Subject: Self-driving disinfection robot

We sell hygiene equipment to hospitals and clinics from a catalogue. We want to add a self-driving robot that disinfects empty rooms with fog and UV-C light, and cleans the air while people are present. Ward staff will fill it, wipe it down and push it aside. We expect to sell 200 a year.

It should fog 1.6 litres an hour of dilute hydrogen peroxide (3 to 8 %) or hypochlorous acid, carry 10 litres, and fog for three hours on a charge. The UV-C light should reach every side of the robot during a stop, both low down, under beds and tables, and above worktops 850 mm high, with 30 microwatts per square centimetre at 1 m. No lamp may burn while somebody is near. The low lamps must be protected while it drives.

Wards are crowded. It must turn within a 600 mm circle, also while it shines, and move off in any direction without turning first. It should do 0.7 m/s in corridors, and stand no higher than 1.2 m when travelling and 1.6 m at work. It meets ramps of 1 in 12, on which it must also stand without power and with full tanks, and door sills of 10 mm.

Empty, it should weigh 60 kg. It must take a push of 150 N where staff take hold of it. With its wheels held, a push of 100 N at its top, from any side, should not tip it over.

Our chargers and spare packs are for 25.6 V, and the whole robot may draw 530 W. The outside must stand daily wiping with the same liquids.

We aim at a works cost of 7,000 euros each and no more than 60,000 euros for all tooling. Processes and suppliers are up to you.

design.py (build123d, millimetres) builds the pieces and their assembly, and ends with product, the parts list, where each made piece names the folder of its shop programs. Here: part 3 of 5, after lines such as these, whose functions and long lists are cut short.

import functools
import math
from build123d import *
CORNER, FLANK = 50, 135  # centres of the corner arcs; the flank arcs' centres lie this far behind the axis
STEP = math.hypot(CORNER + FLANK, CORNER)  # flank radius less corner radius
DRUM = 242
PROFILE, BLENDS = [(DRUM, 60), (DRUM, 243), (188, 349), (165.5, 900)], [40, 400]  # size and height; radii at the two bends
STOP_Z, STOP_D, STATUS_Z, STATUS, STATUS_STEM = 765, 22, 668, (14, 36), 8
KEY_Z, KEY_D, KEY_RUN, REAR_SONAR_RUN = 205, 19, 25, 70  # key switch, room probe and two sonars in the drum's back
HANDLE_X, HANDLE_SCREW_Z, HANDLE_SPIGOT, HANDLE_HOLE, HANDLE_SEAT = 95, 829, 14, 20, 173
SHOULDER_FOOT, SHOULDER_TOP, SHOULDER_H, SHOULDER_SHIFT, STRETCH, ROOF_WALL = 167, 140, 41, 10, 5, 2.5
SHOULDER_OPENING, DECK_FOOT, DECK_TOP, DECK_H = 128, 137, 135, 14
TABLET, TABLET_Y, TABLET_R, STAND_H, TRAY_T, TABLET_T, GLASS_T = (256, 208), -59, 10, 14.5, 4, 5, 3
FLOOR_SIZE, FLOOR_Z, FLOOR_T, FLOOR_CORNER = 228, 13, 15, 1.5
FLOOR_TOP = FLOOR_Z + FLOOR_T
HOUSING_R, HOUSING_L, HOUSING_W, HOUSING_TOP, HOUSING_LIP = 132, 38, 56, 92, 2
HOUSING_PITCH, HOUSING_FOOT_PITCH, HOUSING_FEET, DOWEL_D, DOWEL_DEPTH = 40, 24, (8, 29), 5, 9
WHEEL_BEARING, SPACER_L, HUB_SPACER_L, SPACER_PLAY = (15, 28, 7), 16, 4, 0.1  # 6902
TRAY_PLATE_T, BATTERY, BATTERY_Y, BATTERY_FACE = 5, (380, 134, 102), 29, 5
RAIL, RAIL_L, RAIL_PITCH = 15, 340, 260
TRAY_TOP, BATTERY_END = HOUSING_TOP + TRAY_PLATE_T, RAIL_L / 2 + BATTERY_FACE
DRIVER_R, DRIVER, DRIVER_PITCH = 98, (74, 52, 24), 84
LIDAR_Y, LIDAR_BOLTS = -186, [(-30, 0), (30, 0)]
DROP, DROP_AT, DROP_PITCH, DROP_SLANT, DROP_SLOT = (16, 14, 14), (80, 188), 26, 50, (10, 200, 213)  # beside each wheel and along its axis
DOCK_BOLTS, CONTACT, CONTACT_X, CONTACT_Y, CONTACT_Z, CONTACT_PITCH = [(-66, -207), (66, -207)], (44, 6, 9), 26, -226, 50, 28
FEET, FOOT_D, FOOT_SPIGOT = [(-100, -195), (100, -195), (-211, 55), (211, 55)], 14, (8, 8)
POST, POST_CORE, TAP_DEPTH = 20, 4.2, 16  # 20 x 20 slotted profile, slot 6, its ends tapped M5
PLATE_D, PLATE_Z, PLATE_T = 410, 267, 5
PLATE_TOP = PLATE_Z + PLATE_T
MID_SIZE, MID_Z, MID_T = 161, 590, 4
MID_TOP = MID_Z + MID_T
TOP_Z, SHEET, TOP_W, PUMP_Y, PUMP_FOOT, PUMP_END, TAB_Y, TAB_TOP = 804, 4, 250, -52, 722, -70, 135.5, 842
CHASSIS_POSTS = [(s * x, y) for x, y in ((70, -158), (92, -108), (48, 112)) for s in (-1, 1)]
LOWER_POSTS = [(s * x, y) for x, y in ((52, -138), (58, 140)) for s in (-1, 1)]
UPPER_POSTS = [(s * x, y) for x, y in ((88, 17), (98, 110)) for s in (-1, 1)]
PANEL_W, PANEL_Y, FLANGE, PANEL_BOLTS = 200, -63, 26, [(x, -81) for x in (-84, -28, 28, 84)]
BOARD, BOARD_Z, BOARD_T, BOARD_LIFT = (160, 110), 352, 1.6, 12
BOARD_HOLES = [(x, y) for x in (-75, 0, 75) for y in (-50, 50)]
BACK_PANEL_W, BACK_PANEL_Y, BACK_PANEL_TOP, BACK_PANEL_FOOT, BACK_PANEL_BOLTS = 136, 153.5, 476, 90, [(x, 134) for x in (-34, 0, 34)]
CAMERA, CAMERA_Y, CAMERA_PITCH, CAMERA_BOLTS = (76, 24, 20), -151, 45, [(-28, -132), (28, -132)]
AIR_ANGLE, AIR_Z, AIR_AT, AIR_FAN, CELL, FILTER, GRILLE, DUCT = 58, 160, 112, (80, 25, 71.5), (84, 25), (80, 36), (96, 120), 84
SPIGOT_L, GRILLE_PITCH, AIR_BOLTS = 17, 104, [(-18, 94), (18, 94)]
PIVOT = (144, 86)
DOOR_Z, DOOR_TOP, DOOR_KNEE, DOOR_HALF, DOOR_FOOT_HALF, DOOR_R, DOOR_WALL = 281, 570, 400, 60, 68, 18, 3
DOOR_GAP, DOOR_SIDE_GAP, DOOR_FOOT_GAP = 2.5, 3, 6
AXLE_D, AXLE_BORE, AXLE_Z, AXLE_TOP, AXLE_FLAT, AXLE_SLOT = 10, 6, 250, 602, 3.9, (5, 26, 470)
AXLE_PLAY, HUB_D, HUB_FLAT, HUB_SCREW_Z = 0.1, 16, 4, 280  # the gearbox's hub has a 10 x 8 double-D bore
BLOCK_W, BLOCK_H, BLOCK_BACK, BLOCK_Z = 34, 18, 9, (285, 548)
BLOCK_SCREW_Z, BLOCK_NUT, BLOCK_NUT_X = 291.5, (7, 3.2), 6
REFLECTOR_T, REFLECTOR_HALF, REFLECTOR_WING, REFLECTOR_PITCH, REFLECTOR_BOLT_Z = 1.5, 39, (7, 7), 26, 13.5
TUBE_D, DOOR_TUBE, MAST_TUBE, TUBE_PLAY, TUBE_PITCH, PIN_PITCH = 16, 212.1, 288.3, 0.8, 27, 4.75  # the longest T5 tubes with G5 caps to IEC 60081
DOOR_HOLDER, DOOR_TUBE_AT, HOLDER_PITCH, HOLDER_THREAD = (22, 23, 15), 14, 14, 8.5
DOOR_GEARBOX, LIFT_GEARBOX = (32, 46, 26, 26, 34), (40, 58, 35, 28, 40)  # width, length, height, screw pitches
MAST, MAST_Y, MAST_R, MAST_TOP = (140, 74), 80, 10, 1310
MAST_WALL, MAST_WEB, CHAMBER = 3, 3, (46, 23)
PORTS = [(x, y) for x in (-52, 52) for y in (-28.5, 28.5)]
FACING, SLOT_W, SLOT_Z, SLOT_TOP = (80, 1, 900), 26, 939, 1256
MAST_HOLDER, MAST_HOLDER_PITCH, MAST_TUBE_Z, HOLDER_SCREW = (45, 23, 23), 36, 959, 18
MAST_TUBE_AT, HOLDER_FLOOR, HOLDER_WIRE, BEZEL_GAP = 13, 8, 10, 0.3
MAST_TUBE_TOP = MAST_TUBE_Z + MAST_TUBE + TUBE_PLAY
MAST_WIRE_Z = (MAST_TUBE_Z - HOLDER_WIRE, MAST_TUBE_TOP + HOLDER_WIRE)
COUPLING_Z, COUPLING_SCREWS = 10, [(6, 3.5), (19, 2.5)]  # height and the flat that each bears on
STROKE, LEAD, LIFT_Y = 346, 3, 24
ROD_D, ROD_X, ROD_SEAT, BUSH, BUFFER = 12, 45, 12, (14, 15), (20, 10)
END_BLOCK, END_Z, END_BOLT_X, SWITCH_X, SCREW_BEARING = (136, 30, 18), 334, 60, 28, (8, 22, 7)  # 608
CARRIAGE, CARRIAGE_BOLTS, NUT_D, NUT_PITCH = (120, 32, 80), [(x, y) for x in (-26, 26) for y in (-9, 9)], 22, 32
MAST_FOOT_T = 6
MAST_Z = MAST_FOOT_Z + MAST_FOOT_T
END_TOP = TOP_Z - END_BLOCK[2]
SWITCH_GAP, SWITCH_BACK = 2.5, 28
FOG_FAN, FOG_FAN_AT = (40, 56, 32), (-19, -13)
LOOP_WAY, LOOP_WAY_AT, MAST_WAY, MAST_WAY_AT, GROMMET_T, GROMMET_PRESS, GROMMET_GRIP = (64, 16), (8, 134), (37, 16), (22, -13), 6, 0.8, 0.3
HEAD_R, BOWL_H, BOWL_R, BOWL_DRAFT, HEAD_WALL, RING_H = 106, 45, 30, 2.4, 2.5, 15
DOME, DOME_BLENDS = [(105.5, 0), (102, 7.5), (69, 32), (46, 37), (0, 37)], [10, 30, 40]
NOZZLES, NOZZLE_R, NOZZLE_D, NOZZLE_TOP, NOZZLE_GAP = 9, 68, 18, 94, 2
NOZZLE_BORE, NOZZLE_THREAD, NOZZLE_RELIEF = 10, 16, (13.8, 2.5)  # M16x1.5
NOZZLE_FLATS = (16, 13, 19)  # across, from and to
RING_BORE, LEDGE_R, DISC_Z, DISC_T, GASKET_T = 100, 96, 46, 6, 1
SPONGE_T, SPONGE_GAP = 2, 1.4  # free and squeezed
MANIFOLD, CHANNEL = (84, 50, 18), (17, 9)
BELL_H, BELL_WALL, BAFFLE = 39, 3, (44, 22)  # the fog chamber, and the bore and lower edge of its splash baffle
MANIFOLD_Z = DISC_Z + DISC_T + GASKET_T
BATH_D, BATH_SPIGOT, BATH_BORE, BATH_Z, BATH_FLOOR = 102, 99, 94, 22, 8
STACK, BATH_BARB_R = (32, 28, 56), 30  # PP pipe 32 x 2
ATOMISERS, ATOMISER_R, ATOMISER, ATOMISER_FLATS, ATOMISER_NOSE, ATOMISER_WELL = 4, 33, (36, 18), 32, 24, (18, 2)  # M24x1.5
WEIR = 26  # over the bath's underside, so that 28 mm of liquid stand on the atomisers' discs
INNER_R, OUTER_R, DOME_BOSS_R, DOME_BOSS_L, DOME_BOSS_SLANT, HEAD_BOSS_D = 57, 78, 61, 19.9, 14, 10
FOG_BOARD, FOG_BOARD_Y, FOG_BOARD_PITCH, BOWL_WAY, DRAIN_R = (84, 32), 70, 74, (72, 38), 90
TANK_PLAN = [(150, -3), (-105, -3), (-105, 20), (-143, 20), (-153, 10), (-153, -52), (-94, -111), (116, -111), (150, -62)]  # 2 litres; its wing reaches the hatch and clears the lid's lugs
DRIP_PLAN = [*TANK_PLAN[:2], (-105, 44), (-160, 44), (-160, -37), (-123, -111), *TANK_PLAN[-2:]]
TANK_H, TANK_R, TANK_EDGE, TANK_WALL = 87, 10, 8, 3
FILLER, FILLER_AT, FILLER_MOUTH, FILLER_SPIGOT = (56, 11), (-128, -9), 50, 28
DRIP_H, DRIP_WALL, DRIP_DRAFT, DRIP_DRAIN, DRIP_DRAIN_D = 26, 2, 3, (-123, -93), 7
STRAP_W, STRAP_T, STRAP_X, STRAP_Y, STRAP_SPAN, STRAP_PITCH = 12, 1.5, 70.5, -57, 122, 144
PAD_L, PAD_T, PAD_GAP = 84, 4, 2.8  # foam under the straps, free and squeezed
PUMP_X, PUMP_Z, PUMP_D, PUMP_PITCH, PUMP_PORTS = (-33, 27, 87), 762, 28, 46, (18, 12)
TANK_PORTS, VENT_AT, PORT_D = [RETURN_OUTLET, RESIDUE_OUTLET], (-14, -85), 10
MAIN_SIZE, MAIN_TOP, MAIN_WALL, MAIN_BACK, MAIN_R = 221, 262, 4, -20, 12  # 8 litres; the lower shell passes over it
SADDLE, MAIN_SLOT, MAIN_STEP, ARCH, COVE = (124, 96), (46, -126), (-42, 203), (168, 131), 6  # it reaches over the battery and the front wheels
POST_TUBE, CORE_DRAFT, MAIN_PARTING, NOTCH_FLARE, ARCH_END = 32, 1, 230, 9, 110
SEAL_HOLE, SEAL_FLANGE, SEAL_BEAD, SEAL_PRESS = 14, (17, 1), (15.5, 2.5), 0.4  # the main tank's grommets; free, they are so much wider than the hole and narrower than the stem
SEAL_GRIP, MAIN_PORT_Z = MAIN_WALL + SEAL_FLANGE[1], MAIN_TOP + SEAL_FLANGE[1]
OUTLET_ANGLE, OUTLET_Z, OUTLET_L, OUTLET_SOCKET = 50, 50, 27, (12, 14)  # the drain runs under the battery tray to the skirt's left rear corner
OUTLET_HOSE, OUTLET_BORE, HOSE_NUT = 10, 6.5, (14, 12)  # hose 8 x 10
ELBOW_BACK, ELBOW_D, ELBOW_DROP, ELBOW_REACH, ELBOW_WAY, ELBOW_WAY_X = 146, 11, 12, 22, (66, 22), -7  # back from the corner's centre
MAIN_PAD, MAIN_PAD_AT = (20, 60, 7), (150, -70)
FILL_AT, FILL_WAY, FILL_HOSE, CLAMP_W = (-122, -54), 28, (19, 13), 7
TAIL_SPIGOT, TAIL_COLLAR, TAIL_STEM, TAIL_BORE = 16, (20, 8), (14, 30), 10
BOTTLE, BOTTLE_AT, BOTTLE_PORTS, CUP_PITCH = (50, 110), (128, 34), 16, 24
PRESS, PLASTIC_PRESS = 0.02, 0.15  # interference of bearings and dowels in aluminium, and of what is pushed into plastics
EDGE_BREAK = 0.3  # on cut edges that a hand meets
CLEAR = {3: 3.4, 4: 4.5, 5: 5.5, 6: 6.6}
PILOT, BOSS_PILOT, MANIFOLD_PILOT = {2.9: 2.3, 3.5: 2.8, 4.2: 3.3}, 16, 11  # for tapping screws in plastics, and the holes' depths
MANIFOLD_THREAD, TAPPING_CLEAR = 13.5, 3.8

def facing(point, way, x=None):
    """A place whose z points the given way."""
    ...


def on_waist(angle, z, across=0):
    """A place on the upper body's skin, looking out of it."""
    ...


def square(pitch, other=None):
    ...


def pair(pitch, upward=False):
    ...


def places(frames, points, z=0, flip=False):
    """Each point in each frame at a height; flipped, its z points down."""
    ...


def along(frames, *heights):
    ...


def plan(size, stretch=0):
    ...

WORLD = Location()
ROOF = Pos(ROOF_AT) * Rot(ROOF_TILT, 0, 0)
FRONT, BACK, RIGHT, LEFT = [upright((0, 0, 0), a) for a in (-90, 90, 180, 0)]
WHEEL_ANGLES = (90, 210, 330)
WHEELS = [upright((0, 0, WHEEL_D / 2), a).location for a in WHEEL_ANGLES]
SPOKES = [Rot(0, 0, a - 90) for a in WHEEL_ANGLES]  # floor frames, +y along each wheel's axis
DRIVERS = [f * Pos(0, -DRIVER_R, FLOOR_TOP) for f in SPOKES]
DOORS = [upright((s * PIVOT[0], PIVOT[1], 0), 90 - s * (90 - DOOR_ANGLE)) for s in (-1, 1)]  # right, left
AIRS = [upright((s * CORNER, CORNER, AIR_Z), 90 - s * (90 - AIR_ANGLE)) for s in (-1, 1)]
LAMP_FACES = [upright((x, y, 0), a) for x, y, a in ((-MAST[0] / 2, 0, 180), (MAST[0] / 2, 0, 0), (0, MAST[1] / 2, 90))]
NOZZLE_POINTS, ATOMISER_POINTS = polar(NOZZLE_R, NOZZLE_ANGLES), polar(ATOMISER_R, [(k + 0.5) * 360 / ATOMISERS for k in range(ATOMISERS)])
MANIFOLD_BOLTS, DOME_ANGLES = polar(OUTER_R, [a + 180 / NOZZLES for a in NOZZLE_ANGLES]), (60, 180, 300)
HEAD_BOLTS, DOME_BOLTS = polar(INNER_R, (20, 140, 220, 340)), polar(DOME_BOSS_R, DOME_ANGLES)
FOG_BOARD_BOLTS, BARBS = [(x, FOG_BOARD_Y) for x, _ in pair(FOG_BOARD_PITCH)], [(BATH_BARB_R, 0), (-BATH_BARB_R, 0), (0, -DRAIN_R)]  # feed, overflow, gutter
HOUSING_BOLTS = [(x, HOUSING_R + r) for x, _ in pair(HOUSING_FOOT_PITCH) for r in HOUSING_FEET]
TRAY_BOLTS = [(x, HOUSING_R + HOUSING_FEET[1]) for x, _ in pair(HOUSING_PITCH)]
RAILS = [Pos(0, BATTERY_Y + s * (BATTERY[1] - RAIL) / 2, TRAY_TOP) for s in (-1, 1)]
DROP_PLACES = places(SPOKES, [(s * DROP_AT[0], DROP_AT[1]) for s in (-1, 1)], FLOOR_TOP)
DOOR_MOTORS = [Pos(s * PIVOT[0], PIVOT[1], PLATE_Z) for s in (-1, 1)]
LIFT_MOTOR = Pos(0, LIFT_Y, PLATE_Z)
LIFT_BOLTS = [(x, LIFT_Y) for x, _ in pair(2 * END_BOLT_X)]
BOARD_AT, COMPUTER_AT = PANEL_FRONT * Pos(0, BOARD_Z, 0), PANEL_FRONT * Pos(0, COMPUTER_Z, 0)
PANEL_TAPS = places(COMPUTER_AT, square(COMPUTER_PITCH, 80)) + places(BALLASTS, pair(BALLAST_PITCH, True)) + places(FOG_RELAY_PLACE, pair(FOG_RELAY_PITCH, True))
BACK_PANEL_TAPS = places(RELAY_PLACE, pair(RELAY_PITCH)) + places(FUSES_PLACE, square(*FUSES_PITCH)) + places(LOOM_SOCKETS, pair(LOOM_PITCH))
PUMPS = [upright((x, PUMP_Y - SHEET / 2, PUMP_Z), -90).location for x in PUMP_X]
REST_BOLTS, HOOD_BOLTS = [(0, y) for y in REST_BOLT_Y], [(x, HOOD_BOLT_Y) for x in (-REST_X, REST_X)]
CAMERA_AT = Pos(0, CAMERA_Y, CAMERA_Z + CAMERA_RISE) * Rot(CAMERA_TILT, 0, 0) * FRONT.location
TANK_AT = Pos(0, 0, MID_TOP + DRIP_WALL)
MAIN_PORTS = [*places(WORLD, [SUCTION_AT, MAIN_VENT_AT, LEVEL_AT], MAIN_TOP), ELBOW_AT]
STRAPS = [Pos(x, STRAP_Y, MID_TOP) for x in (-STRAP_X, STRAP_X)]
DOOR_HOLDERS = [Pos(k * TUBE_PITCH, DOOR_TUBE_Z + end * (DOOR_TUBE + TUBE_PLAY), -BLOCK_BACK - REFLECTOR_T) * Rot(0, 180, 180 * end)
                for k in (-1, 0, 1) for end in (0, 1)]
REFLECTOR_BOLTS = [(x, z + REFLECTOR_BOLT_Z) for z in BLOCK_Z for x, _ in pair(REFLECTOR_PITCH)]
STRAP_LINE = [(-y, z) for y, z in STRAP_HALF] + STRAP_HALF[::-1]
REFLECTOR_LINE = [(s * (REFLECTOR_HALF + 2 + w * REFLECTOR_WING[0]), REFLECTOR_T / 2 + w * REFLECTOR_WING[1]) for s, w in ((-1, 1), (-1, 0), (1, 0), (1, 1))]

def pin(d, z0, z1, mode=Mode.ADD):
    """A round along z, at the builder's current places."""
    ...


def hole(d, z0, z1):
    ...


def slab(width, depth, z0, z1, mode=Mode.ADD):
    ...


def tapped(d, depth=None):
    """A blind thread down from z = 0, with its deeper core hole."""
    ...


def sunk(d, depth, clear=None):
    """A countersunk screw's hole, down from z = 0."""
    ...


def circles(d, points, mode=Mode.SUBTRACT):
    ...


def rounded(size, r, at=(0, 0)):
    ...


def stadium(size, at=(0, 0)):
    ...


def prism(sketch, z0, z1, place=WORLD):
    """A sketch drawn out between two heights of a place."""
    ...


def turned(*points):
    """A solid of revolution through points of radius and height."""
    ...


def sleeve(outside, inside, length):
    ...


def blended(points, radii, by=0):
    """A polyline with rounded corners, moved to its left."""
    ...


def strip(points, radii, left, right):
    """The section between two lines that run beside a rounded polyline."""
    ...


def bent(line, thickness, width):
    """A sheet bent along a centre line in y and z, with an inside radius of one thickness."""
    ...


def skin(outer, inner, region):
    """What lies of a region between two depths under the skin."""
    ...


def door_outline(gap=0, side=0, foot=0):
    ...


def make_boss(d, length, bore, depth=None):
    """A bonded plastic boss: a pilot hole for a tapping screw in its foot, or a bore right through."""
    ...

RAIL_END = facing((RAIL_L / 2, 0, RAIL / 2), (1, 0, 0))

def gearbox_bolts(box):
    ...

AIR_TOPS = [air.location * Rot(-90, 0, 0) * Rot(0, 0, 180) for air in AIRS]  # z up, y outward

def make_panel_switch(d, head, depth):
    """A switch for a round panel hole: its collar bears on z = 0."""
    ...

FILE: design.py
# ---- Lamp doors, in their own frames: x across, y up from the floor, z out of the body

def make_door(side):
    local = DOORS[side].location
    with BuildPart() as door:
        add(local.inverse() * skin(0, DOOR_WALL, prism(door_outline(DOOR_GAP, DOOR_SIDE_GAP, DOOR_FOOT_GAP), -10, 90, local)))
    return door.part


def make_right_door():
    return make_door(0)


def make_left_door():
    return make_door(1)


def axle_section(play, flat=AXLE_FLAT):
    with BuildSketch() as sketch:
        Circle(AXLE_D / 2 + play)
        Rectangle(2 * (flat + play), 2 * AXLE_D, mode=Mode.INTERSECT)
    return sketch.sketch


BLOCK_SCREW_AT = facing((0, BLOCK_SCREW_Z, 0), (1, 0, 0), (0, 1, 0))


def make_door_block(z, keyed):
    """Bonded to the door's skin; the reflector is screwed to its back. The axle's two flats drive the lower one, where a set screw takes up their play."""
    centre = Axis((0, 0, -math.dist(PIVOT, (CORNER, CORNER))), (0, 1, 0))
    profile = strip([(r + FLANK - STEP, h) for r, h in PROFILE], BLENDS, DOOR_WALL + 0.15, -50)
    with BuildPart() as block:
        with Locations((0, z + BLOCK_H / 2, 0)):
            slab(BLOCK_W, BLOCK_H, -BLOCK_BACK, 70)
        if keyed:  # the lower block is long, and hollow from above
            with Locations((0, z + BLOCK_H / 2 + 3, 0)):
                slab(BLOCK_W - 6, BLOCK_H, 8, 44, Mode.SUBTRACT)
            with Locations(BLOCK_SCREW_AT):
                hole(CLEAR[4], 0, BLOCK_W / 2)
                with Locations((BLOCK_H / 2 - 4.2, 0, BLOCK_NUT_X)):  # the nut drops in from above
                    slab(BLOCK_H, BLOCK_NUT[0] + 0.3, -0.3, BLOCK_NUT[1], Mode.SUBTRACT)
        revolve(Plane(centre.position, (0, 0, 1), (-1, 0, 0)).location * profile, centre, mode=Mode.SUBTRACT)
        along = Plane((0, z, 0), (-1, 0, 0), (0, 1, 0))
        add(prism(axle_section(AXLE_PLAY) if keyed else Face(Wire.make_circle((AXLE_D + AXLE_PLAY) / 2)), 0, BLOCK_H, along), mode=Mode.SUBTRACT)
        with Locations(*[(x, z + REFLECTOR_BOLT_Z, -BLOCK_BACK) for x, _ in pair(REFLECTOR_PITCH)]):
            hole(PILOT[2.9], 0, 11)
    return block.part


def make_lower_door_block():
    return make_door_block(BLOCK_Z[0], True)


def make_upper_door_block():
    return make_door_block(BLOCK_Z[1], False)


def make_door_axle():
    """Its round centres it in the gearbox's hub. Its two flats, whose play set screws take up, carry the drive to the lower block; the lamps' wires run down its bore."""
    with BuildPart() as axle:
        pin(AXLE_D, AXLE_Z, AXLE_TOP)
        hole(AXLE_BORE, AXLE_Z, AXLE_TOP)
        with Locations(*pair(2 * AXLE_FLAT + 10)):
            slab(10, 12, AXLE_Z, BLOCK_Z[0] + BLOCK_H + 1, Mode.SUBTRACT)
        add(prism(stadium(AXLE_SLOT[:2], (0, AXLE_SLOT[2])), 0, 6, BACK), mode=Mode.SUBTRACT)
    return axle.part


REFLECTOR_L = BLOCK_Z[1] + BLOCK_H - BLOCK_Z[0]
REFLECTOR_AT = Pos(0, BLOCK_Z[0] + REFLECTOR_L / 2, -BLOCK_BACK) * facing((0, 0, 0), (0, 0, -1), (0, 1, 0))


def make_reflector():
    with BuildPart() as reflector:
        add(bent(REFLECTOR_LINE, REFLECTOR_T, REFLECTOR_L))
        holes = places(WORLD, REFLECTOR_BOLTS) + places(DOOR_HOLDERS, [(x, -DOOR_HOLDER[2] / 2) for x, _ in pair(HOLDER_PITCH)])
        with BuildSketch():
            circles(CLEAR[3], [REFLECTOR_AT.inverse() * p for p in holes], Mode.ADD)
            circles(5, [REFLECTOR_AT.inverse() * p for p in places(DOOR_HOLDERS, [(0, -DOOR_HOLDER[2] / 2)])], Mode.ADD)  # for the sockets' wires
        extrude(amount=REFLECTOR_T, mode=Mode.SUBTRACT)
    return reflector.part


def holder_body(size, tube_at):
    """A twist-lock G5 socket: it stands on z = 0, and the tube's pins slide down a slot in its face at y = 0 and take a quarter turn."""
    with BuildPart() as holder:
        with Locations((0, -size[2] / 2, 0)):
            slab(size[0], size[2], 0, size[1])
        with Locations(*[facing((x, 0, tube_at), (0, 1, 0)) for x, _ in pair(PIN_PITCH)]):
            hole(2.4, -7.5, 0)
        slab(2.6, 15, tube_at - 4, size[1], Mode.SUBTRACT)
    return holder.part


HOLDER_BOLTS, BEZEL_BOLTS = [(x, -DOOR_HOLDER[2] / 2) for x, _ in pair(HOLDER_PITCH)], [(x, -HOLDER_SCREW) for x, _ in pair(MAST_HOLDER_PITCH)]


def make_door_holder():
    with BuildPart() as holder:
        add(holder_body(DOOR_HOLDER, DOOR_TUBE_AT))
        with Locations(*HOLDER_BOLTS):
            hole(3, 0, HOLDER_THREAD)
    return holder.part


def make_mast_holder():
    """Wired outside the mast, then screwed to the back of its chamber; the bezel is screwed to its front."""
    with BuildPart() as holder:
        add(holder_body(MAST_HOLDER, MAST_TUBE_AT))
        with Locations((0, -HOLDER_SCREW)):
            hole(CLEAR[3], 0, HOLDER_FLOOR)
            hole(6.5, HOLDER_FLOOR, MAST_HOLDER[1])
        with Locations((0, -HOLDER_WIRE)):  # a spigot clocks it, and lines the wire's way through the web
            pin(5.8, -MAST_WEB - 0.5, 0)
            hole(3, -MAST_WEB - 0.5, 0)
        with Locations(*BEZEL_BOLTS):
            hole(3, MAST_HOLDER[1] - HOLDER_THREAD, MAST_HOLDER[1])
    return holder.part


def make_tube(length):
    with BuildPart() as tube:
        pin(TUBE_D, 0, length)
        with Locations(*pair(PIN_PITCH)):
            pin(2.36, -7, length + 7)
    return tube.part


def make_worm_motor(box, d, length, bore):
    """The gearbox hangs under z = 0, and its motor points to -y."""
    with BuildPart() as motor:
        add(prism(rounded(box[:2], 3, (0, -6)), -box[2], 0))
        with Locations(facing((0, -6 - box[1] / 2, -box[2] / 2), (0, -1, 0))):
            pin(d, 0, length)
            pin(d - 4, length, length + 10)  # Hall encoder
        hole(bore + 0.2, -box[2] + 4, 0)
        with Locations(*gearbox_bolts(box)):
            hole(4 if box is LIFT_GEARBOX else 3, -9, 0)
    return motor.part


def make_door_motor_hub():
    with BuildPart() as hub:
        pin(HUB_D, 4.1 - DOOR_GEARBOX[2], BLOCK_Z[0] - PLATE_Z)
        add(prism(axle_section(0.02, HUB_FLAT), AXLE_Z - PLATE_Z, 30), mode=Mode.SUBTRACT)
        with Locations(RIGHT.location * Pos(0, HUB_SCREW_Z - PLATE_Z, 0)):
            hole(4, 0, HUB_D / 2)
    return hub.part


def make_cable_bush():
    inner = AXLE_BORE / 2 + 0.05
    return turned((2.2, -5), (inner, -5), (inner, 0), (4.5, 0), (4.5, 1), (2.8, 1), (2.2, 0.2))


def make_axle_bush():
    return turned((AXLE_D / 2 + 0.03, -MID_T - 2), (AXLE_D / 2 + 1.01, -MID_T - 2), (AXLE_D / 2 + 1.01, 0), (9, 0), (9, 1), (AXLE_D / 2 + 0.03, 1))


# ---- Lift

def make_end_block():
    """Takes the rods and the screw's bearings in its face at z = 0; one stands at each end of the lift."""
    with BuildPart() as block:
        slab(*END_BLOCK[:2], -END_BLOCK[2], 0)
        hole(SCREW_BEARING[1] - PRESS, -2 * SCREW_BEARING[2], 0)
        hole(SCREW_BEARING[1] - 3, -END_BLOCK[2], 0)
        with Locations(*pair(2 * ROD_X)):
            hole(ROD_D, -ROD_SEAT, 0)
            hole(8, -END_BLOCK[2], 0)
        chamfer([e for w in block.faces().sort_by(Axis.Z)[-1].inner_wires() for e in w.edges()], 0.5)
        with Locations(*pair(2 * END_BOLT_X)):
            hole(CLEAR[5], -END_BLOCK[2], 0)
        with Locations((SWITCH_X, 0)):
            hole(8, -END_BLOCK[2], 0)
        with Locations(*[facing((x, -END_BLOCK[1] / 2, -ROD_SEAT / 2), (0, -1, 0)) for x, _ in pair(2 * ROD_X)]):
            hole(4, -END_BLOCK[1] / 2, 0)
    return block.part


def make_carriage():
    with BuildPart() as carriage:
        slab(*CARRIAGE[:2], 0, CARRIAGE[2])
        with Locations(*pair(2 * ROD_X)):
            hole(BUSH[0], 0, CARRIAGE[2])
        hole(NUT_D, 0, CARRIAGE[2])
        chamfer([e for k in (0, -1) for w in carriage.faces().sort_by(Axis.Z)[k].inner_wires() for e in w.edges()], 0.5)
        with Locations(*places(WORLD, pair(NUT_PITCH), CARRIAGE[2])):
            tapped(4)
        with Locations(*places(WORLD, CARRIAGE_BOLTS, flip=True)):
            tapped(5)
    return carriage.part


def make_lead_screw():
    """The pair of bearings at its foot holds it. Its greased top journal slides in the third, with 1 mm before the shoulder for the frame's scatter and warmth."""
    top, journal = END_TOP - END_Z + SCREW_BEARING[2], (SCREW_BEARING[0] - 0.01) / 2  # 8 g6
    with BuildPart() as part:
        add(turned((0, -44), (3, -44), (3, -27), (4, -27), (4, 0), (6, 0), (6, top - 1), (journal, top - 1), (journal, top + 7.5), (journal - 0.5, top + 8), (0, top + 8)))
        with Locations((0, -3.5)):
            slab(6, 2, -44, -33, Mode.SUBTRACT)
    return part.part


def make_lift_motor_shaft():
    with BuildPart() as shaft:
        add(turned((0, -30), (6, -30), (6, 0), (4, 0), (4, 21), (0, 21)))
        with Locations((0, -4.5)):
            slab(8, 2, 6, 21, Mode.SUBTRACT)
    return shaft.part


def make_lead_nut():
    with BuildPart() as nut:
        add(prism(rounded((NUT_PITCH + 10, NUT_D + 2), 5), 0, 4))
        pin(NUT_D - 0.1, -28, 0)
        hole(12.2, -28, 4)
        with Locations(*pair(NUT_PITCH)):
            hole(CLEAR[4], 0, 4)
    return nut.part


def make_screw_spacer():
    return sleeve(12, SCREW_BEARING[0] + SPACER_PLAY, 5)


def make_coupling():
    with BuildPart() as coupling:
        add(turned((4, 0), (10, 0), (10, 25), (3, 25), (3, 12), (4, 12)))
        with Locations(*places(FRONT.location, [(0, z) for z, _ in COUPLING_SCREWS])):
            hole(4, 0, 10)
    return coupling.part


def make_limit_switch():
    """Screwed in to its gap and locked; it senses from 4 mm, and so before the buffers touch."""
    tip = BUFFER[1] - SWITCH_GAP
    return turned((0, -SWITCH_BACK), (2.5, -SWITCH_BACK), (2.5, 4 - SWITCH_BACK), (4, 4 - SWITCH_BACK), (4, tip), (0, tip))


def make_mast_foot():
    """Joins mast and carriage; the mast's axis is its origin."""
    rods = [(x, LIFT_Y - MAST_Y) for x, _ in pair(2 * ROD_X)]
    with BuildPart() as foot:
        with BuildSketch():
            RectangleRounded(*MAST, MAST_R)
            add(rounded((CARRIAGE[0], CARRIAGE[1] + 20), 4, (0, LIFT_Y - MAST_Y + 10)))
            circles(ROD_D + 1, rods)
            circles(16, [(0, LIFT_Y - MAST_Y)])
            circles(CLEAR[5], PORTS + places(Pos(0, LIFT_Y - MAST_Y), CARRIAGE_BOLTS))
            circles(FOG_FAN[0] - 6, [FOG_FAN_AT])
            circles(3, places(Pos(FOG_FAN_AT), square(FOG_FAN[2])))
            add(stadium(MAST_WAY, MAST_WAY_AT), mode=Mode.SUBTRACT)
        extrude(amount=MAST_FOOT_T)
    return foot.part


# ---- Mast

def mast_section():
    """Three lamp chambers, left bright to reflect, round a shaded core for air, hoses and wires; four screw ports."""
    with BuildSketch() as sketch:
        RectangleRounded(*MAST, MAST_R)
        RectangleRounded(MAST[0] - 2 * MAST_WALL, MAST[1] - 2 * MAST_WALL, MAST_R - MAST_WALL, mode=Mode.SUBTRACT)
        with Locations((0, -MAST[1] / 2)):
            Rectangle(FACING[0] + 0.6, 2 * FACING[1], mode=Mode.SUBTRACT)
        chamfer(sketch.vertices().group_by(Axis.Y)[0].sort_by(Axis.X)[1:3], EDGE_BREAK)
        for face in LAMP_FACES:
            with Locations(Pos(face.origin - face.z_dir * (MAST_WALL + CHAMBER[1] / 2)) * Rot(0, 0, 90 * (abs(face.z_dir.X) > 0.5))):
                RectangleRounded(CHAMBER[0] + 2 * MAST_WEB, CHAMBER[1] + 2 * MAST_WEB, MAST_WEB + 0.4)
                RectangleRounded(*CHAMBER, 0.4, mode=Mode.SUBTRACT)
        with Locations(*PORTS):
            Rectangle(POST_CORE + 4.4, 11)
        circles(POST_CORE, PORTS)
    return sketch.sketch


MAST_L = MAST_TOP - MAST_Z
MAST_HOLDERS = [Pos(0, z - MAST_Z, -MAST_WALL - CHAMBER[1]) * Rot(0, 0, 180 * end) for end, z in enumerate((MAST_TUBE_Z, MAST_TUBE_TOP))]
HOLDER_TAPS = [face.location * p for face in LAMP_FACES for p in places(MAST_HOLDERS, [(0, -HOLDER_SCREW)])]
BEZEL_SCREWS = places(MAST_HOLDERS, BEZEL_BOLTS, CHAMBER[1] + MAST_WALL)


def lamp_window(inset=0):
    length = MAST_TUBE_TOP - MAST_TUBE_Z + 2 * (MAST_HOLDER[2] + 1.5)
    return rounded((CHAMBER[0] - 2 * inset, length - 2 * inset), 3 - inset, (0, (MAST_TUBE_Z + MAST_TUBE_TOP) / 2 - MAST_Z))


def make_mast():
    with BuildPart() as mast:
        extrude(mast_section(), amount=MAST_L)
        for face in LAMP_FACES:
            add(prism(lamp_window(), -MAST_WALL - 0.5, 0, face), mode=Mode.SUBTRACT)
            for end in (0, 1):  # the sockets' wires pass into the core
                with Locations(face.location * Pos(0, MAST_WIRE_Z[end] - MAST_Z, -MAST_WALL - CHAMBER[1])):
                    hole(6, -MAST_WEB, 0)
            chamfer(mast.faces().sort_by(Axis((0, 0, 0), face.z_dir))[-1].inner_wires()[0].edges(), EDGE_BREAK)
        with Locations(*HOLDER_TAPS):
            hole(3, -MAST_WEB, 0)
        with Locations(*PORTS):
            hole(5, 0, TAP_DEPTH)
            hole(5, MAST_L - TAP_DEPTH, MAST_L)
    return mast.part


def make_lamp_bezel():
    """Lies flush in the mast's face; with it off, there is a finger's room on each side of the tube."""
    with BuildPart() as bezel:
        with BuildSketch():
            add(lamp_window(BEZEL_GAP))
            add(rounded((SLOT_W, SLOT_TOP - SLOT_Z), 4, (0, (SLOT_Z + SLOT_TOP) / 2 - MAST_Z)), mode=Mode.SUBTRACT)
        extrude(amount=MAST_WALL)
        chamfer(bezel.faces().sort_by(Axis.Z)[-1].edges(), EDGE_BREAK)
        with Locations(*[Pos(0, 0, MAST_WALL) * p for p in BEZEL_SCREWS]):
            sunk(3, MAST_WALL)
    return bezel.part


def make_mast_facing():
    with BuildPart() as sheet:
        slab(FACING[0], MAST_TOP - FACING[2], 0, FACING[1])
        chamfer(sheet.faces().sort_by(Axis.Z)[-1].edges(), EDGE_BREAK)
    return sheet.part


# ---- Fog head

# Outlines of bowl and dome with their blends; both run on past the rim, where the forming is trimmed
BOWL_LINE = [(0, 0), (HEAD_R - BOWL_DRAFT, 0), (HEAD_R + BOWL_DRAFT * 0.1, 1.1 * BOWL_H)], [BOWL_R]
DOME_LINE = [tuple(Vector(DOME[0]) * 1.7 - Vector(DOME[1]) * 0.7)[:2], *DOME[1:]], DOME_BLENDS


def filled(points, radii, inset):
    """The solid inside such an outline, or inside a face so far under it."""
    line = blended(points, radii, inset)
    centre, edge = sorted((line @ 0, line @ 1), key=lambda p: p.X)
    with BuildPart() as part:
        with BuildSketch(Plane.XZ):
            with BuildLine():
                add(line)
                Polyline(edge, (0, edge.Y), centre)
            make_face()
        revolve(axis=Axis.Z)
    return part.part


def make_bowl():
    with BuildPart() as bowl:
        add(filled(*BOWL_LINE, 0))
        add(filled(*BOWL_LINE, HEAD_WALL), mode=Mode.SUBTRACT)
        split(bisect_by=Plane.XY.offset(BOWL_H), keep=Keep.BOTTOM)
        with BuildSketch():
            add(rounded(BOWL_WAY, 8, (0, MAST_WAY_AT[1])))
            circles(CLEAR[5], PORTS, Mode.ADD)
            circles(CLEAR[4], HEAD_BOLTS, Mode.ADD)
        extrude(amount=HEAD_WALL, mode=Mode.SUBTRACT)
    return bowl.part


def make_dome():
    with BuildPart() as dome:
        add(filled(*DOME_LINE, 0))
        add(filled(*DOME_LINE, HEAD_WALL), mode=Mode.SUBTRACT)
        split(bisect_by=Plane.XY, keep=Keep.TOP)
        with Locations(*NOZZLE_POINTS):
            hole(NOZZLE_D + 2 * NOZZLE_GAP, 0, 40)  # what dribbles from a nozzle runs down into the gutter
    return dome.part


LEDGE_Z = DISC_Z - SPONGE_GAP - BOWL_H
RING_SPIGOT = HEAD_R - HEAD_WALL - 0.6
RING_OUTSIDE = [(RING_SPIGOT - 0.5, -3), (RING_SPIGOT, -2.5), (RING_SPIGOT, 0), (HEAD_R, 0), (HEAD_R + 0.5, 0.5), (HEAD_R + 0.5, RING_H - 0.5), (HEAD_R, RING_H)]
RING_INSIDE = [(RING_BORE + 0.5, RING_H), (RING_BORE, RING_H - 0.5), (RING_BORE, LEDGE_Z), (LEDGE_R, LEDGE_Z), (LEDGE_R, -3)]


def make_head_ring():
    return turned(*RING_OUTSIDE, *RING_INSIDE)


def make_gutter_seal():
    """Seals the gutter round the manifold, which the drain empties."""
    return sleeve(2 * RING_BORE - 0.8, 2 * LEDGE_R + 0.2, SPONGE_T)


def make_head_disc():
    """Closes the manifold's channels and carries all that is in the head."""
    with BuildPart() as disc:
        with BuildSketch():
            Circle(RING_BORE - 0.3)
            circles(BATH_SPIGOT + 0.3, [(0, 0)])
            circles(CLEAR[4], HEAD_BOLTS)
            circles(TAPPING_CLEAR, MANIFOLD_BOLTS + DOME_BOLTS)
            circles(3, FOG_BOARD_BOLTS)
            circles(6, BARBS[2:])
        extrude(amount=DISC_T)
    return disc.part


def make_gasket():
    with BuildPart() as gasket:
        with BuildSketch():
            Circle(MANIFOLD[0])
            circles(2 * MANIFOLD[1], [(0, 0)])
            circles(CLEAR[4], HEAD_BOLTS + MANIFOLD_BOLTS + DOME_BOLTS)
        extrude(amount=GASKET_T * 1.2)
    return gasket.part


BATH_H = DISC_Z + DISC_T - BATH_Z
BATH_OUTSIDE = [(BATH_D / 2, 0), (BATH_D / 2, BATH_H - DISC_T), (BATH_SPIGOT / 2, BATH_H - DISC_T), (BATH_SPIGOT / 2, BATH_H - 0.5), (BATH_SPIGOT / 2 - 0.5, BATH_H)]
BATH_INSIDE = [(BATH_BORE / 2, BATH_H), (BATH_BORE / 2, BATH_FLOOR), (STACK[0] / 2 + 0.6, BATH_FLOOR), (STACK[0] / 2 + 0.1, BATH_FLOOR - 0.5), (STACK[0] / 2 + 0.1, 0)]


def make_bath():
    """Hot-gas welded into the head disc, as the air stack is into its floor; the atomisers and two barbs are screwed in from below."""
    with BuildPart() as bath:
        add(turned(*BATH_OUTSIDE, *BATH_INSIDE))
        with Locations(*ATOMISER_POINTS):
            hole(ATOMISER_NOSE, 0, BATH_FLOOR)  # M24x1.5
        with Locations(*BARBS[:2]):
            hole(6, 0, BATH_FLOOR)
    return bath.part


def make_air_stack():
    """Brings the fan's air up through the bath."""
    return sleeve(*STACK)


def make_atomiser():
    """Its seal ring bears on z = 0; its disc lies at the bottom of the well in its nose."""
    with BuildPart() as atomiser:
        pin(ATOMISER[0], -ATOMISER[1], 0)
        pin(ATOMISER_NOSE, 0, BATH_FLOOR)
        hole(ATOMISER_WELL[0], -ATOMISER_WELL[1], BATH_FLOOR)
        with Locations(*pair(ATOMISER_FLATS + 10, True)):
            slab(ATOMISER[0], 10, -ATOMISER[1], -ATOMISER[1] / 2, Mode.SUBTRACT)
    return atomiser.part


def fog_channel():
    return stadium((CHANNEL[0], 3 * CHANNEL[0]), (0, CHANNEL[0] - NOZZLE_R))


def make_manifold():
    """Its bell roofs the bath. The baffle keeps splashes out of the air stack and turns the air down through the fountains;
    nine channels lead the fog to the nozzles and their condensate back."""
    (outer, inner, height), roof, baffle = MANIFOLD, BELL_H - BELL_WALL, BAFFLE[0] / 2
    with BuildPart() as manifold:
        add(turned((inner, 0), (outer, 0), (outer, height), (inner + BELL_WALL, height), (inner + BELL_WALL, BELL_H), (0, BELL_H), (0, roof),
                   (baffle, roof), (baffle, BAFFLE[1]), (baffle + BELL_WALL, BAFFLE[1]), (baffle + BELL_WALL, roof), (inner, roof)))
        with BuildSketch():
            with PolarLocations(0, NOZZLES):
                add(fog_channel())
        extrude(amount=CHANNEL[1], mode=Mode.SUBTRACT)
        with Locations(*NOZZLE_POINTS):
            hole(NOZZLE_THREAD, CHANNEL[1], height)  # M16x1.5
        with Locations(*MANIFOLD_BOLTS):
            hole(PILOT[3.5], 0, MANIFOLD_PILOT)
        with Locations(*DOME_BOLTS):
            hole(TAPPING_CLEAR, 0, height)
        with Locations(*places(WORLD, HEAD_BOLTS, flip=True)):
            tapped(4, MANIFOLD_THREAD)
    return manifold.part


NOZZLE_Z, NOZZLE_SHOULDER = MANIFOLD_Z + CHANNEL[1], MANIFOLD[2] - CHANNEL[1]
NOZZLE_L = NOZZLE_TOP - NOZZLE_Z
NOZZLE_OUTSIDE = [(NOZZLE_THREAD / 2 - 1, 0), (NOZZLE_THREAD / 2, 1), (NOZZLE_THREAD / 2, NOZZLE_SHOULDER), (NOZZLE_D / 2, NOZZLE_SHOULDER),
                  (NOZZLE_D / 2, NOZZLE_L - 1.5), (NOZZLE_D / 2 - 1.5, NOZZLE_L)]


def make_nozzle():
    """The fog leaves its bore at 7 m/s. It is tightened on its shoulder, by flats that lie under the dome."""
    with BuildPart() as nozzle:
        add(turned(*NOZZLE_OUTSIDE, (NOZZLE_BORE / 2, NOZZLE_L), (NOZZLE_BORE / 2, 0)))
        add(Pos(0, 0, NOZZLE_SHOULDER - NOZZLE_RELIEF[1]) * sleeve(NOZZLE_D, *NOZZLE_RELIEF), mode=Mode.SUBTRACT)
        with Locations(*pair(NOZZLE_FLATS[0] + 10)):
            slab(10, NOZZLE_D, *NOZZLE_FLATS[1:], Mode.SUBTRACT)
    return nozzle.part


BARB = [(3, -5), (3, 0), (5, 0), (5, 4), (2.1, 4), (2.1, 9), (2.6, 9), (2, 13), (1.5, 13)]


def make_barb():
    return turned((1.5, -5), *BARB)


def make_overflow_barb():
    """Its standpipe sets the level in the bath."""
    return turned((1.5, -WEIR), (2.3, -WEIR), (2.3, -5), *BARB)


def make_bowl_boss():
    return make_boss(HEAD_BOSS_D, DISC_Z - HEAD_WALL, CLEAR[4])


def make_dome_boss():
    """Stands on the manifold; its top falls toward +x with the dome."""
    with BuildPart() as boss:
        add(make_boss(HEAD_BOSS_D, DOME_BOSS_L + HEAD_BOSS_D, PILOT[3.5], BOSS_PILOT))
        split(bisect_by=Plane(Pos(0, 0, DOME_BOSS_L) * Rot(0, DOME_BOSS_SLANT, 0)), keep=Keep.BOTTOM)
    return boss.part


def make_fog_board():
    with BuildPart() as board:
        with BuildSketch():
            Rectangle(*FOG_BOARD)
            circles(3.2, pair(FOG_BOARD_PITCH))
        extrude(amount=BOARD_T)
    return board.part


# ---- Liquid

def tank_plan(corners, grow=0):
    with BuildSketch() as sketch:
        Polygon(*corners, align=None)
        fillet(sketch.vertices(), TANK_R)
        if grow:
            offset(amount=grow)
    return sketch.sketch


def tank_body(inset=0):
    with BuildPart() as body:
        add(prism(tank_plan(TANK_PLAN, -inset), inset, TANK_H - inset))
        fillet([e for k in (0, -1) for e in body.faces().sort_by(Axis.Z)[k].edges()], TANK_EDGE - inset)
    return body.part

def make_reservoir():
    """What is poured in runs on into the main tank; the last 2 litres stay here."""
    with BuildPart() as tank:
        add(tank_body())
        add(tank_body(TANK_WALL), mode=Mode.SUBTRACT)
        with Locations(*places(WORLD, TANK_PORTS + [VENT_AT], TANK_H)):
            hole(PORT_D, -TANK_WALL - 1, 0)
        with Locations((*FILLER_AT, TANK_H)):
            hole(FILLER_SPIGOT, -TANK_WALL - 1, 0)
        with Locations(FILL_AT):
            hole(TAIL_SPIGOT, 0, TANK_WALL + 1)
    return tank.part


def foot_notch():
    """Round a front post at the origin, and flaring toward +x."""
    flare = math.radians(NOTCH_FLARE)
    apex = POST_TUBE / 2 / math.sin(flare)
    with BuildSketch() as sketch:
        Polygon((-apex, 0), *[(DRUM - apex, s * DRUM * math.tan(flare)) for s in (-1, 1)], align=None)
        fillet(sketch.vertices().sort_by(Axis.X)[0], POST_TUBE / 2)
    return sketch.sketch


def main_plan(inset=0):
    """Two lobes reach back beside the lift motor and the cables. The front posts stand in notches, through which the lower shell's feet pass."""
    notches = [Pos(post) * Rot(0, 0, math.degrees(math.atan2(foot[1] - post[1], foot[0] - post[0]))) * foot_notch() for post, foot in zip(CHASSIS_POSTS[:2], FEET)]
    with BuildSketch() as sketch:
        add(plan(MAIN_SIZE))
        with Locations((0, MAIN_BACK + DRUM)):
            Rectangle(2 * DRUM, 2 * DRUM, mode=Mode.SUBTRACT)
        Rectangle(2 * SADDLE[0], 2 * SADDLE[1])
        add([rounded((MAIN_SLOT[0], -2 * MAIN_SLOT[1]), MAIN_R), *notches], mode=Mode.SUBTRACT)
        mouths = [v for v in sketch.vertices() if min(math.dist((v.X, v.Y), foot) for foot in FEET[:2]) < POST_TUBE + 4 and min(n.distance_to(v) for n in notches) < 0.01]
        fillet(mouths + [v for v in sketch.vertices() if v.Y > MAIN_BACK - 1], MAIN_R)
        if inset:
            offset(amount=-inset)
    return sketch.sketch


@functools.cache
def main_body(inset=0):
    def undercut(edge, height):
        """The section of a room under the tank, from an edge outward."""
        return rounded((300, 300), COVE + inset, (edge - inset + 150, height + inset - 150))

    def rims(body, cutter):
        """The edges in which a cutter's faces meet the tank's upright walls."""
        on = [f for f in body.faces() if cutter.shell().distance_to(f.position_at(0.5, 0.5)) < 0.01 and all(cutter.shell().distance_to(v) < 0.01 for v in f.vertices())]
        edges = [e for f in on for e in f.edges()]
        return [e for e in edges if edges.count(e) == 1 and e.center().Z > TRAY_TOP + inset + 0.1]

    core = turned((0, TRAY_TOP), *[(POST_TUBE / 2 + inset + abs(z - MAIN_PARTING) * math.tan(math.radians(CORE_DRAFT)), z) for z in (TRAY_TOP, MAIN_PARTING, MAIN_TOP)], (0, MAIN_TOP))
    arch = prism(undercut(*ARCH), -DRUM, ARCH_END, Rot(0, 0, WHEEL_ANGLES[2]) * Plane.XZ.location)
    with BuildPart() as body:
        add(prism(main_plan(inset), TRAY_TOP + inset, MAIN_TOP - inset))
        for cutter, radius in ((prism(undercut(*MAIN_STEP), -DRUM, DRUM, Plane.YZ), TANK_EDGE + 2), (arch, TANK_EDGE + 1), (arch.mirror(Plane.YZ), TANK_EDGE + 1)):
            add(cutter, mode=Mode.SUBTRACT)
            fillet(rims(body, cutter), radius - inset)
        with Locations(*CHASSIS_POSTS[2:4]):
            add(core, mode=Mode.SUBTRACT)
        fillet([e for k in (0, -1) for e in body.faces().sort_by(Axis.Z)[k].edges()], TANK_EDGE - inset)
    return body.part


def make_main_tank():
    """Stands on the battery tray, with a tube round each of two posts. It drains through its floor; the tubes tie floor and top together against the reservoir's head of 5.7 kPa."""
    with BuildPart() as tank:
        add(main_body())
        add(main_body(MAIN_WALL), mode=Mode.SUBTRACT)
        with Locations(*MAIN_PORTS):
            hole(SEAL_HOLE, -MAIN_WALL - 1, 0)
        with Locations((*FILL_AT, MAIN_TOP)):
            hole(TAIL_SPIGOT, -MAIN_WALL - 1, 0)
    return tank.part


def make_tank_pad():
    with BuildPart() as pad:
        slab(*MAIN_PAD[:2], -MAIN_PAD[2], 0)
    return pad.part


TAIL_OUTSIDE = [(TAIL_SPIGOT / 2 - 0.5, -TANK_WALL), (TAIL_SPIGOT / 2, 0.5 - TANK_WALL), (TAIL_SPIGOT / 2, 0), (TAIL_COLLAR[0] / 2, 0), (TAIL_COLLAR[0] / 2, TAIL_COLLAR[1]),
                (TAIL_STEM[0] / 2, TAIL_COLLAR[1]), (TAIL_STEM[0] / 2, TAIL_STEM[1] - 2), (TAIL_STEM[0] / 2 - 0.5, TAIL_STEM[1])]
TAILS = [Pos(*FILL_AT, MAIN_TOP), TANK_AT * Pos(FILL_AT) * Rot(180, 0, 0)]


def make_hose_tail():
    """One is spin-welded into each tank; the fill hose is clamped on both."""
    return turned(*TAIL_OUTSIDE, (TAIL_BORE / 2, TAIL_STEM[1]), (TAIL_BORE / 2, -TANK_WALL))


def make_fill_hose():
    return sleeve(*FILL_HOSE, TANK_AT.position.Z - MAIN_TOP - 2 * TAIL_COLLAR[1])


def make_hose_clamp():
    with BuildPart() as clamp:
        pin(FILL_HOSE[0] + 0.8, 0, CLAMP_W)
        with Locations((-FILL_HOSE[0] / 2, 0)):
            slab(6, 8, 0, CLAMP_W)  # the pinched ear
        hole(FILL_HOSE[0] - 0.4, 0, CLAMP_W)
    return clamp.part


def make_tail_grommet():
    """Seals the drip tray's floor round the reservoir's outlet."""
    return sleeve(FILL_WAY + GROMMET_PRESS, TAIL_COLLAR[0] - GROMMET_PRESS, GROMMET_T)


FILLER_OUTSIDE = [(FILLER_SPIGOT / 2, -TANK_WALL), (FILLER_SPIGOT / 2, 0), (FILLER[0] / 2 - 8, 0), (FILLER[0] / 2, 4), (FILLER[0] / 2, FILLER[1])]
FILLER_INSIDE = [(FILLER_MOUTH / 2, FILLER[1]), (FILLER_MOUTH / 2, 6), (FILLER_SPIGOT / 2 - 3, 2), (FILLER_SPIGOT / 2 - 3, -TANK_WALL)]


def make_filler_cup():
    """A funnel just inside the hatch's sill, spin-welded into the reservoir."""
    return turned(*FILLER_OUTSIDE, *FILLER_INSIDE)


def make_bung():
    r = FILLER_MOUTH / 2
    with BuildPart() as bung:
        add(turned((0, -4.5), (r - 0.8, -4.5), (r + 0.2, -3), (r + 0.2, 0), (FILLER[0] / 2, 0), (FILLER[0] / 2, 3), (0, 3)))
        with Locations((-8, 0)):
            slab(32, 5, 3, 21)  # grip, toward the hatch
        with Locations((14, 0)):
            hole(1, -4.5, 3)  # vent
    return bung.part


def port_barb(wall):
    return [(PORT_D / 2 - 0.5, -wall - 4), (PORT_D / 2 + 0.4, -wall - 0.4), (PORT_D / 2, -wall - 0.4), (PORT_D / 2, 0)]


def make_tank_fitting(wall, reach=0):
    """A snap-in hose barb with a sealing lip, and a dip tube if it has a reach."""
    tube = [(1.5, -reach), (3, -reach), (3, -wall - 4)] if reach else [(1.5, -wall - 4)]
    return turned(*tube, *port_barb(wall), (7, 0), (7, 3), (2.1, 3), (2.1, 8), (2.6, 8), (2, 12), (1.5, 12))


def make_level_probe():
    tip = 10 + TRAY_TOP - MAIN_PORT_Z
    return turned((0, tip), (4, tip), (4, -SEAL_GRIP - 4), *port_barb(SEAL_GRIP), (8, 0), (8, 10), (0, 10))


def make_tank_grommet():
    """Seals a flooded port: the stem squeezes it against the hole, and the stem's barb spreads its bead behind the wall."""
    bore, seat, flange, end = (PORT_D - SEAL_PRESS) / 2, (SEAL_HOLE + SEAL_PRESS) / 2, SEAL_FLANGE[0] / 2, -MAIN_WALL - SEAL_BEAD[1]
    return turned((bore, SEAL_FLANGE[1]), (flange, SEAL_FLANGE[1]), (flange, 0), (seat, 0), (seat, -MAIN_WALL - 0.2), (SEAL_BEAD[0] / 2, -MAIN_WALL - 0.2),
                  (SEAL_HOLE / 2 - 0.5, end), (bore, end))


def make_drain_elbow():
    """Its union nut clamps the hose, which is put on before the tank is lowered."""
    with BuildPart() as elbow:
        add(turned((0, -SEAL_GRIP - 4), *port_barb(SEAL_GRIP), (7, 0), (7, 3), (0, 3)))
        pin(ELBOW_D, 0, ELBOW_DROP + ELBOW_D / 2)
        with Locations(facing((0, 0, ELBOW_DROP), (1, 0, 0))):
            pin(OUTLET_HOSE, 0, ELBOW_REACH)
            pin(HOSE_NUT[0], ELBOW_REACH - HOSE_NUT[1], ELBOW_REACH)
            hole(OUTLET_BORE, 0, ELBOW_REACH)
        hole(OUTLET_BORE + 0.5, -SEAL_GRIP - 4, ELBOW_DROP + ELBOW_D / 2 - 2)
    return elbow.part


def make_drain_coupling():
    """Its valve is shut until a hose is plugged in; with the bung out, both tanks then run empty."""
    with BuildPart() as coupling:
        add(make_panel_switch(KEY_D, KEY_D + 5, OUTLET_L))
        with Locations((KEY_D / 2 + 3, 0)):
            slab(6, 12, 1, 3)  # thumb latch
        pin(HOSE_NUT[0], -OUTLET_L - HOSE_NUT[1], -OUTLET_L)
        hole(OUTLET_SOCKET[0], -OUTLET_SOCKET[1], 5)
        hole(OUTLET_BORE, -OUTLET_L - HOSE_NUT[1], -OUTLET_SOCKET[1] - 3)
    return coupling.part


def drip_body(inset=0, top=DRIP_H):
    grow = lambda z: DRIP_WALL - inset + z * math.tan(math.radians(DRIP_DRAFT))
    with BuildPart() as body:
        loft([Pos(0, 0, z) * tank_plan(DRIP_PLAN, grow(z)) for z in (inset, top)], ruled=True)
        fillet(body.faces().sort_by(Axis.Z)[0].edges(), 5 - inset)
    return body.part


def make_drip_tray():
    """Reaches under the hatch's chute, the filler and the pumps; a hose takes what it catches out through the floor plate."""
    with BuildPart() as tray:
        add(drip_body())
        add(drip_body(DRIP_WALL, DRIP_H + 1), mode=Mode.SUBTRACT)
        with Locations(DRIP_DRAIN):
            hole(DRIP_DRAIN_D, 0, DRIP_WALL)
        with Locations(FILL_AT):
            hole(FILL_WAY, 0, DRIP_WALL)
    return tray.part


def make_strap():
    with BuildPart() as strap:
        add(bent(STRAP_LINE, STRAP_T, STRAP_W))
        with Locations(*pair(STRAP_PITCH, True)):
            hole(CLEAR[4], 0, STRAP_T)
    return strap.part


def make_strap_pad():
    with BuildPart() as pad:
        slab(STRAP_W - 2, PAD_L, -PAD_T, 0)
    return pad.part


def make_pump():
    with BuildPart() as pump:
        add(prism(stadium((PUMP_PITCH + 9, 14)), 0, 3))
        pin(PUMP_D, -42, 0)
        pin(34, 0, 22)
        with Locations(*[facing((x, -10, PUMP_PORTS[1]), (0, -1, 0)) for x, _ in pair(PUMP_PORTS[0])]):
            add(turned((0, 0), (2.1, 0), (2.1, 10), (2.6, 10), (2, 14), (0, 14)))  # hose barb
        with Locations(*pair(PUMP_PITCH)):
            hole(CLEAR[3], 0, 3)
    return pump.part


def make_bottle():
    """Its cap is airtight, so the residue pump sucks the head's gutter empty through the mast's loop; it breathes through that hose."""
    r, h = BOTTLE[0] / 2, BOTTLE[1]
    with BuildPart() as bottle:
        add(turned((0, 0), (r - 3, 0), (r, 3), (r, h - 28), (15, h - 16), (17, h - 16), (17, h), (0, h), (0, h - 2), (13, h - 2), (13, h - 17), (r - 1.5, h - 29), (r - 1.5, 4), (0, 2)))
        for at, low in zip(pair(BOTTLE_PORTS, True), (6, h - 10)):  # a dip tube and a short stem
            with Locations(at):
                pin(4.6, low, h + 9)
                hole(3, low, h + 9)
    return bottle.part


def make_bottle_cup():
    with BuildPart() as holder:
        pin(BOTTLE[0] + 5, 0, 45)
        hole(BOTTLE[0] + 0.8, 7, 45)
        hole(BOTTLE[0] - 8, 3, 7)
        with Locations(*pair(CUP_PITCH, True)):
            hole(CLEAR[4], 0, 3)
    return holder.part


# ---- Standard parts

HEADS = {"ISO4762": {3: (5.5, 3), 4: (7, 4), 5: (8.5, 5), 6: (10, 6)}, "ISO7380": {3: (5.7, 1.65), 4: (7.6, 2.2), 5: (9.5, 2.75), 6: (10.5, 3.3)},
         "ISO10642": {3: (6.72, 1.86), 4: (8.96, 2.48), 5: (11.2, 3.1), 6: (13.44, 3.72)}, "TAPPING": {2.9: (5.5, 2.4), 3.5: (6.6, 2.9), 4.2: (8, 3.5)}, "ISO4026": {4: (4, 0)}}


@functools.cache
def screw(name):
    kind, size = name.split()
    d, length = map(float, size.lstrip("M").split("x"))
    (across, high), tip = HEADS[kind][d], (0.8 * d, 0.1 * d) if kind == "TAPPING" else (0.12 * d, 0.38 * d)
    head = {"ISO4762": [(d / 2, 0), (across / 2, 0), (across / 2, high)], "ISO10642": [(d / 2, -high), (across / 2, 0)], "ISO4026": [(d / 2, 0)]}.get(
        kind, [(d / 2, 0), (across / 2, 0), (across / 2, 0.25 * high), (0.3 * across, high)])
    with BuildPart() as part:
        add(turned((0, -length), (tip[1], -length), (d / 2, tip[0] - length), *head, (0, head[-1][1])))
        with BuildSketch(Plane.XY.offset(head[-1][1])):
            RegularPolygon(0.33 * d, 6)
        extrude(amount=-0.35 * d, mode=Mode.SUBTRACT)
    return part.part


def make_nut(d, across, high):
    with BuildPart() as nut:
        with BuildSketch():
            RegularPolygon(across / 2, 6, major_radius=False)
            Circle(d / 2, mode=Mode.SUBTRACT)
        extrude(amount=high)
    return nut.part


def make_board_spacer():
    with BuildPart() as spacer:
        add(make_nut(3, 5.5, BOARD_LIFT))
        pin(3, -6, BOARD_LIFT - 7)
    return spacer.part


def bearing_rings(size, shoulder):
    bore, outside, width = size
    return sleeve(shoulder, bore, width), sleeve(outside, shoulder + 0.6, width)


# ---- Where the fasteners sit: z points out of the work. Screws that go into metal come with a dry locking patch, but for those in the shell's rivet nuts.

DOOR_FRAMES, AIR_FRAMES = [d.location for d in DOORS], [a.location for a in AIRS]
AXLES = [d * facing((0, 0, 0), (0, 1, 0), (-1, 0, 0)) for d in DOOR_FRAMES]
MAST_AT, LIFT_AT = Pos(0, MAST_Y, MAST_Z), Pos(0, LIFT_Y, 0)
END_BLOCKS = [LIFT_AT * Pos(0, 0, END_Z), LIFT_AT * Pos(0, 0, END_TOP) * Rot(0, 180, 0)]
CONTACTS = places(FRONT.location, [(s * CONTACT_X, CONTACT_Z) for s in (-1, 1)], -CONTACT_Y)
STOP_AT = on_waist(-90, STOP_Z)
TABLET_AT = ROOF * Pos(0, TABLET_Y, SHOULDER_H + DECK_H)
HOOD_SEATS, LAMP_FRAMES = places(ROOF, HOOD_BOLTS, SHOULDER_H + DECK_H), [MAST_AT * face.location for face in LAMP_FACES]
HANDLE_SEATS = places(BACK.location, [(x, HANDLE_SCREW_Z) for x in (-HANDLE_X, HANDLE_X)], HANDLE_SEAT)
FASTENERS = {
    "Motor screw": ("ISO4762 M4x14", places(WHEELS, square(HOUSING_PITCH), HOUSING_R - 6, True)),
    "Housing screw": ("ISO10642 M6x25", places(SPOKES, HOUSING_BOLTS, FLOOR_Z, True)),
    "Floor screw": ("ISO10642 M5x30", places(WORLD, CHASSIS_POSTS, FLOOR_Z, True)),
    "Driver screw": ("ISO4762 M4x8", places(DRIVERS, pair(DRIVER_PITCH), 3) + places(Pos(0, LIDAR_Y, FLOOR_TOP), LIDAR_BOLTS, 3)),
    "Dock screw": ("ISO4762 M4x12", places(WORLD, DOCK_BOLTS, FLOOR_TOP + 4)),
    "Contact screw": ("ISO4762 M3x8", places(CONTACTS, pair(CONTACT_PITCH), -4, True)),
    "Sensor screw": ("ISO4762 M3x8", places(DROP_PLACES, pair(DROP_PITCH), 3)),
    "Tray screw": ("ISO10642 M5x16", places(SPOKES, TRAY_BOLTS, TRAY_TOP)),
    "Rail screw": ("ISO7380 M5x16", places(RAILS, pair(RAIL_PITCH), -TRAY_PLATE_T, True)),
    "Battery screw": ("ISO4762 M5x16", along([rail * RAIL_END for rail in RAILS], BATTERY_FACE)),
    "Plate screw": ("ISO7380 M5x16", places(WORLD, CHASSIS_POSTS, PLATE_TOP)),
    "Frame screw": ("ISO7380 M5x16", places(WORLD, LOWER_POSTS + LIFT_BOLTS, PLATE_Z, True)),
    "Panel foot screw": ("ISO7380 M4x10", places(WORLD, PANEL_BOLTS + BACK_PANEL_BOLTS, PLATE_Z, True)),
    "Panel head screw": ("ISO10642 M4x8", places(WORLD, PANEL_BOLTS, MID_TOP)),
    "Unit screw": ("ISO4762 M4x8", [p * Pos(0, 0, 3) for p in PANEL_TAPS]),
    "Back panel screw": ("ISO7380 M4x8", along(BACK_PANEL_TAPS, 3)),
    "Board screw": ("ISO7380 M3x6", places(BOARD_AT, BOARD_HOLES, BOARD_LIFT + BOARD_T)),
    "Door motor screw": ("ISO7380 M3x12", places(DOOR_MOTORS, gearbox_bolts(DOOR_GEARBOX), PLATE_T)),
    "Lift motor screw": ("ISO4762 M4x12", places(LIFT_MOTOR, gearbox_bolts(LIFT_GEARBOX), PLATE_T)),
    "Air fan screw": ("ISO4762 M4x35", places(AIR_FRAMES, square(AIR_FAN[2]), AIR_AT - AIR_FAN[1], True)),
    "Air bracket screw": ("ISO7380 M4x10", places(AIR_TOPS, AIR_BOLTS, PLATE_TOP - AIR_Z)),
    "Foot block screw": ("ISO4762 M5x30", places(WORLD, LIFT_BOLTS, END_Z)),
    "Top block screw": ("ISO4762 M5x30", places(WORLD, LIFT_BOLTS, TOP_Z + SHEET)),
    "Rod set screw": ("ISO4026 M4x8", [facing((x, LIFT_Y - ROD_D / 2 - 8, END_Z - ROD_SEAT / 2), (0, -1, 0)) for x, _ in pair(2 * ROD_X)]),
    "Coupling screw": ("ISO4026 M4x6", [facing((0, LIFT_Y - flat - 6, PLATE_Z + COUPLING_Z + z), (0, -1, 0)) for z, flat in COUPLING_SCREWS]),
    "Mid deck screw": ("ISO7380 M5x16", places(WORLD, LOWER_POSTS, MID_TOP)),
    "Upper post screw": ("ISO7380 M5x16", places(WORLD, UPPER_POSTS, MID_Z, True)),
    "Top deck screw": ("ISO7380 M5x16", places(WORLD, UPPER_POSTS, TOP_Z + SHEET)),
    "Camera screw": ("ISO4762 M3x8", places(CAMERA_AT, pair(CAMERA_PITCH), -SHEET, True)),
    "Camera bracket screw": ("ISO7380 M4x8", places(WORLD, CAMERA_BOLTS, MID_TOP)),
    "Strap screw": ("ISO7380 M4x6", places(STRAPS, pair(STRAP_PITCH, True), STRAP_T)),
    "Cup screw": ("ISO7380 M4x8", places(Pos(BOTTLE_AT), pair(CUP_PITCH, True), MID_TOP + 3)),
    "Pump screw": ("ISO4762 M3x8", places(PUMPS, pair(PUMP_PITCH), 3)),
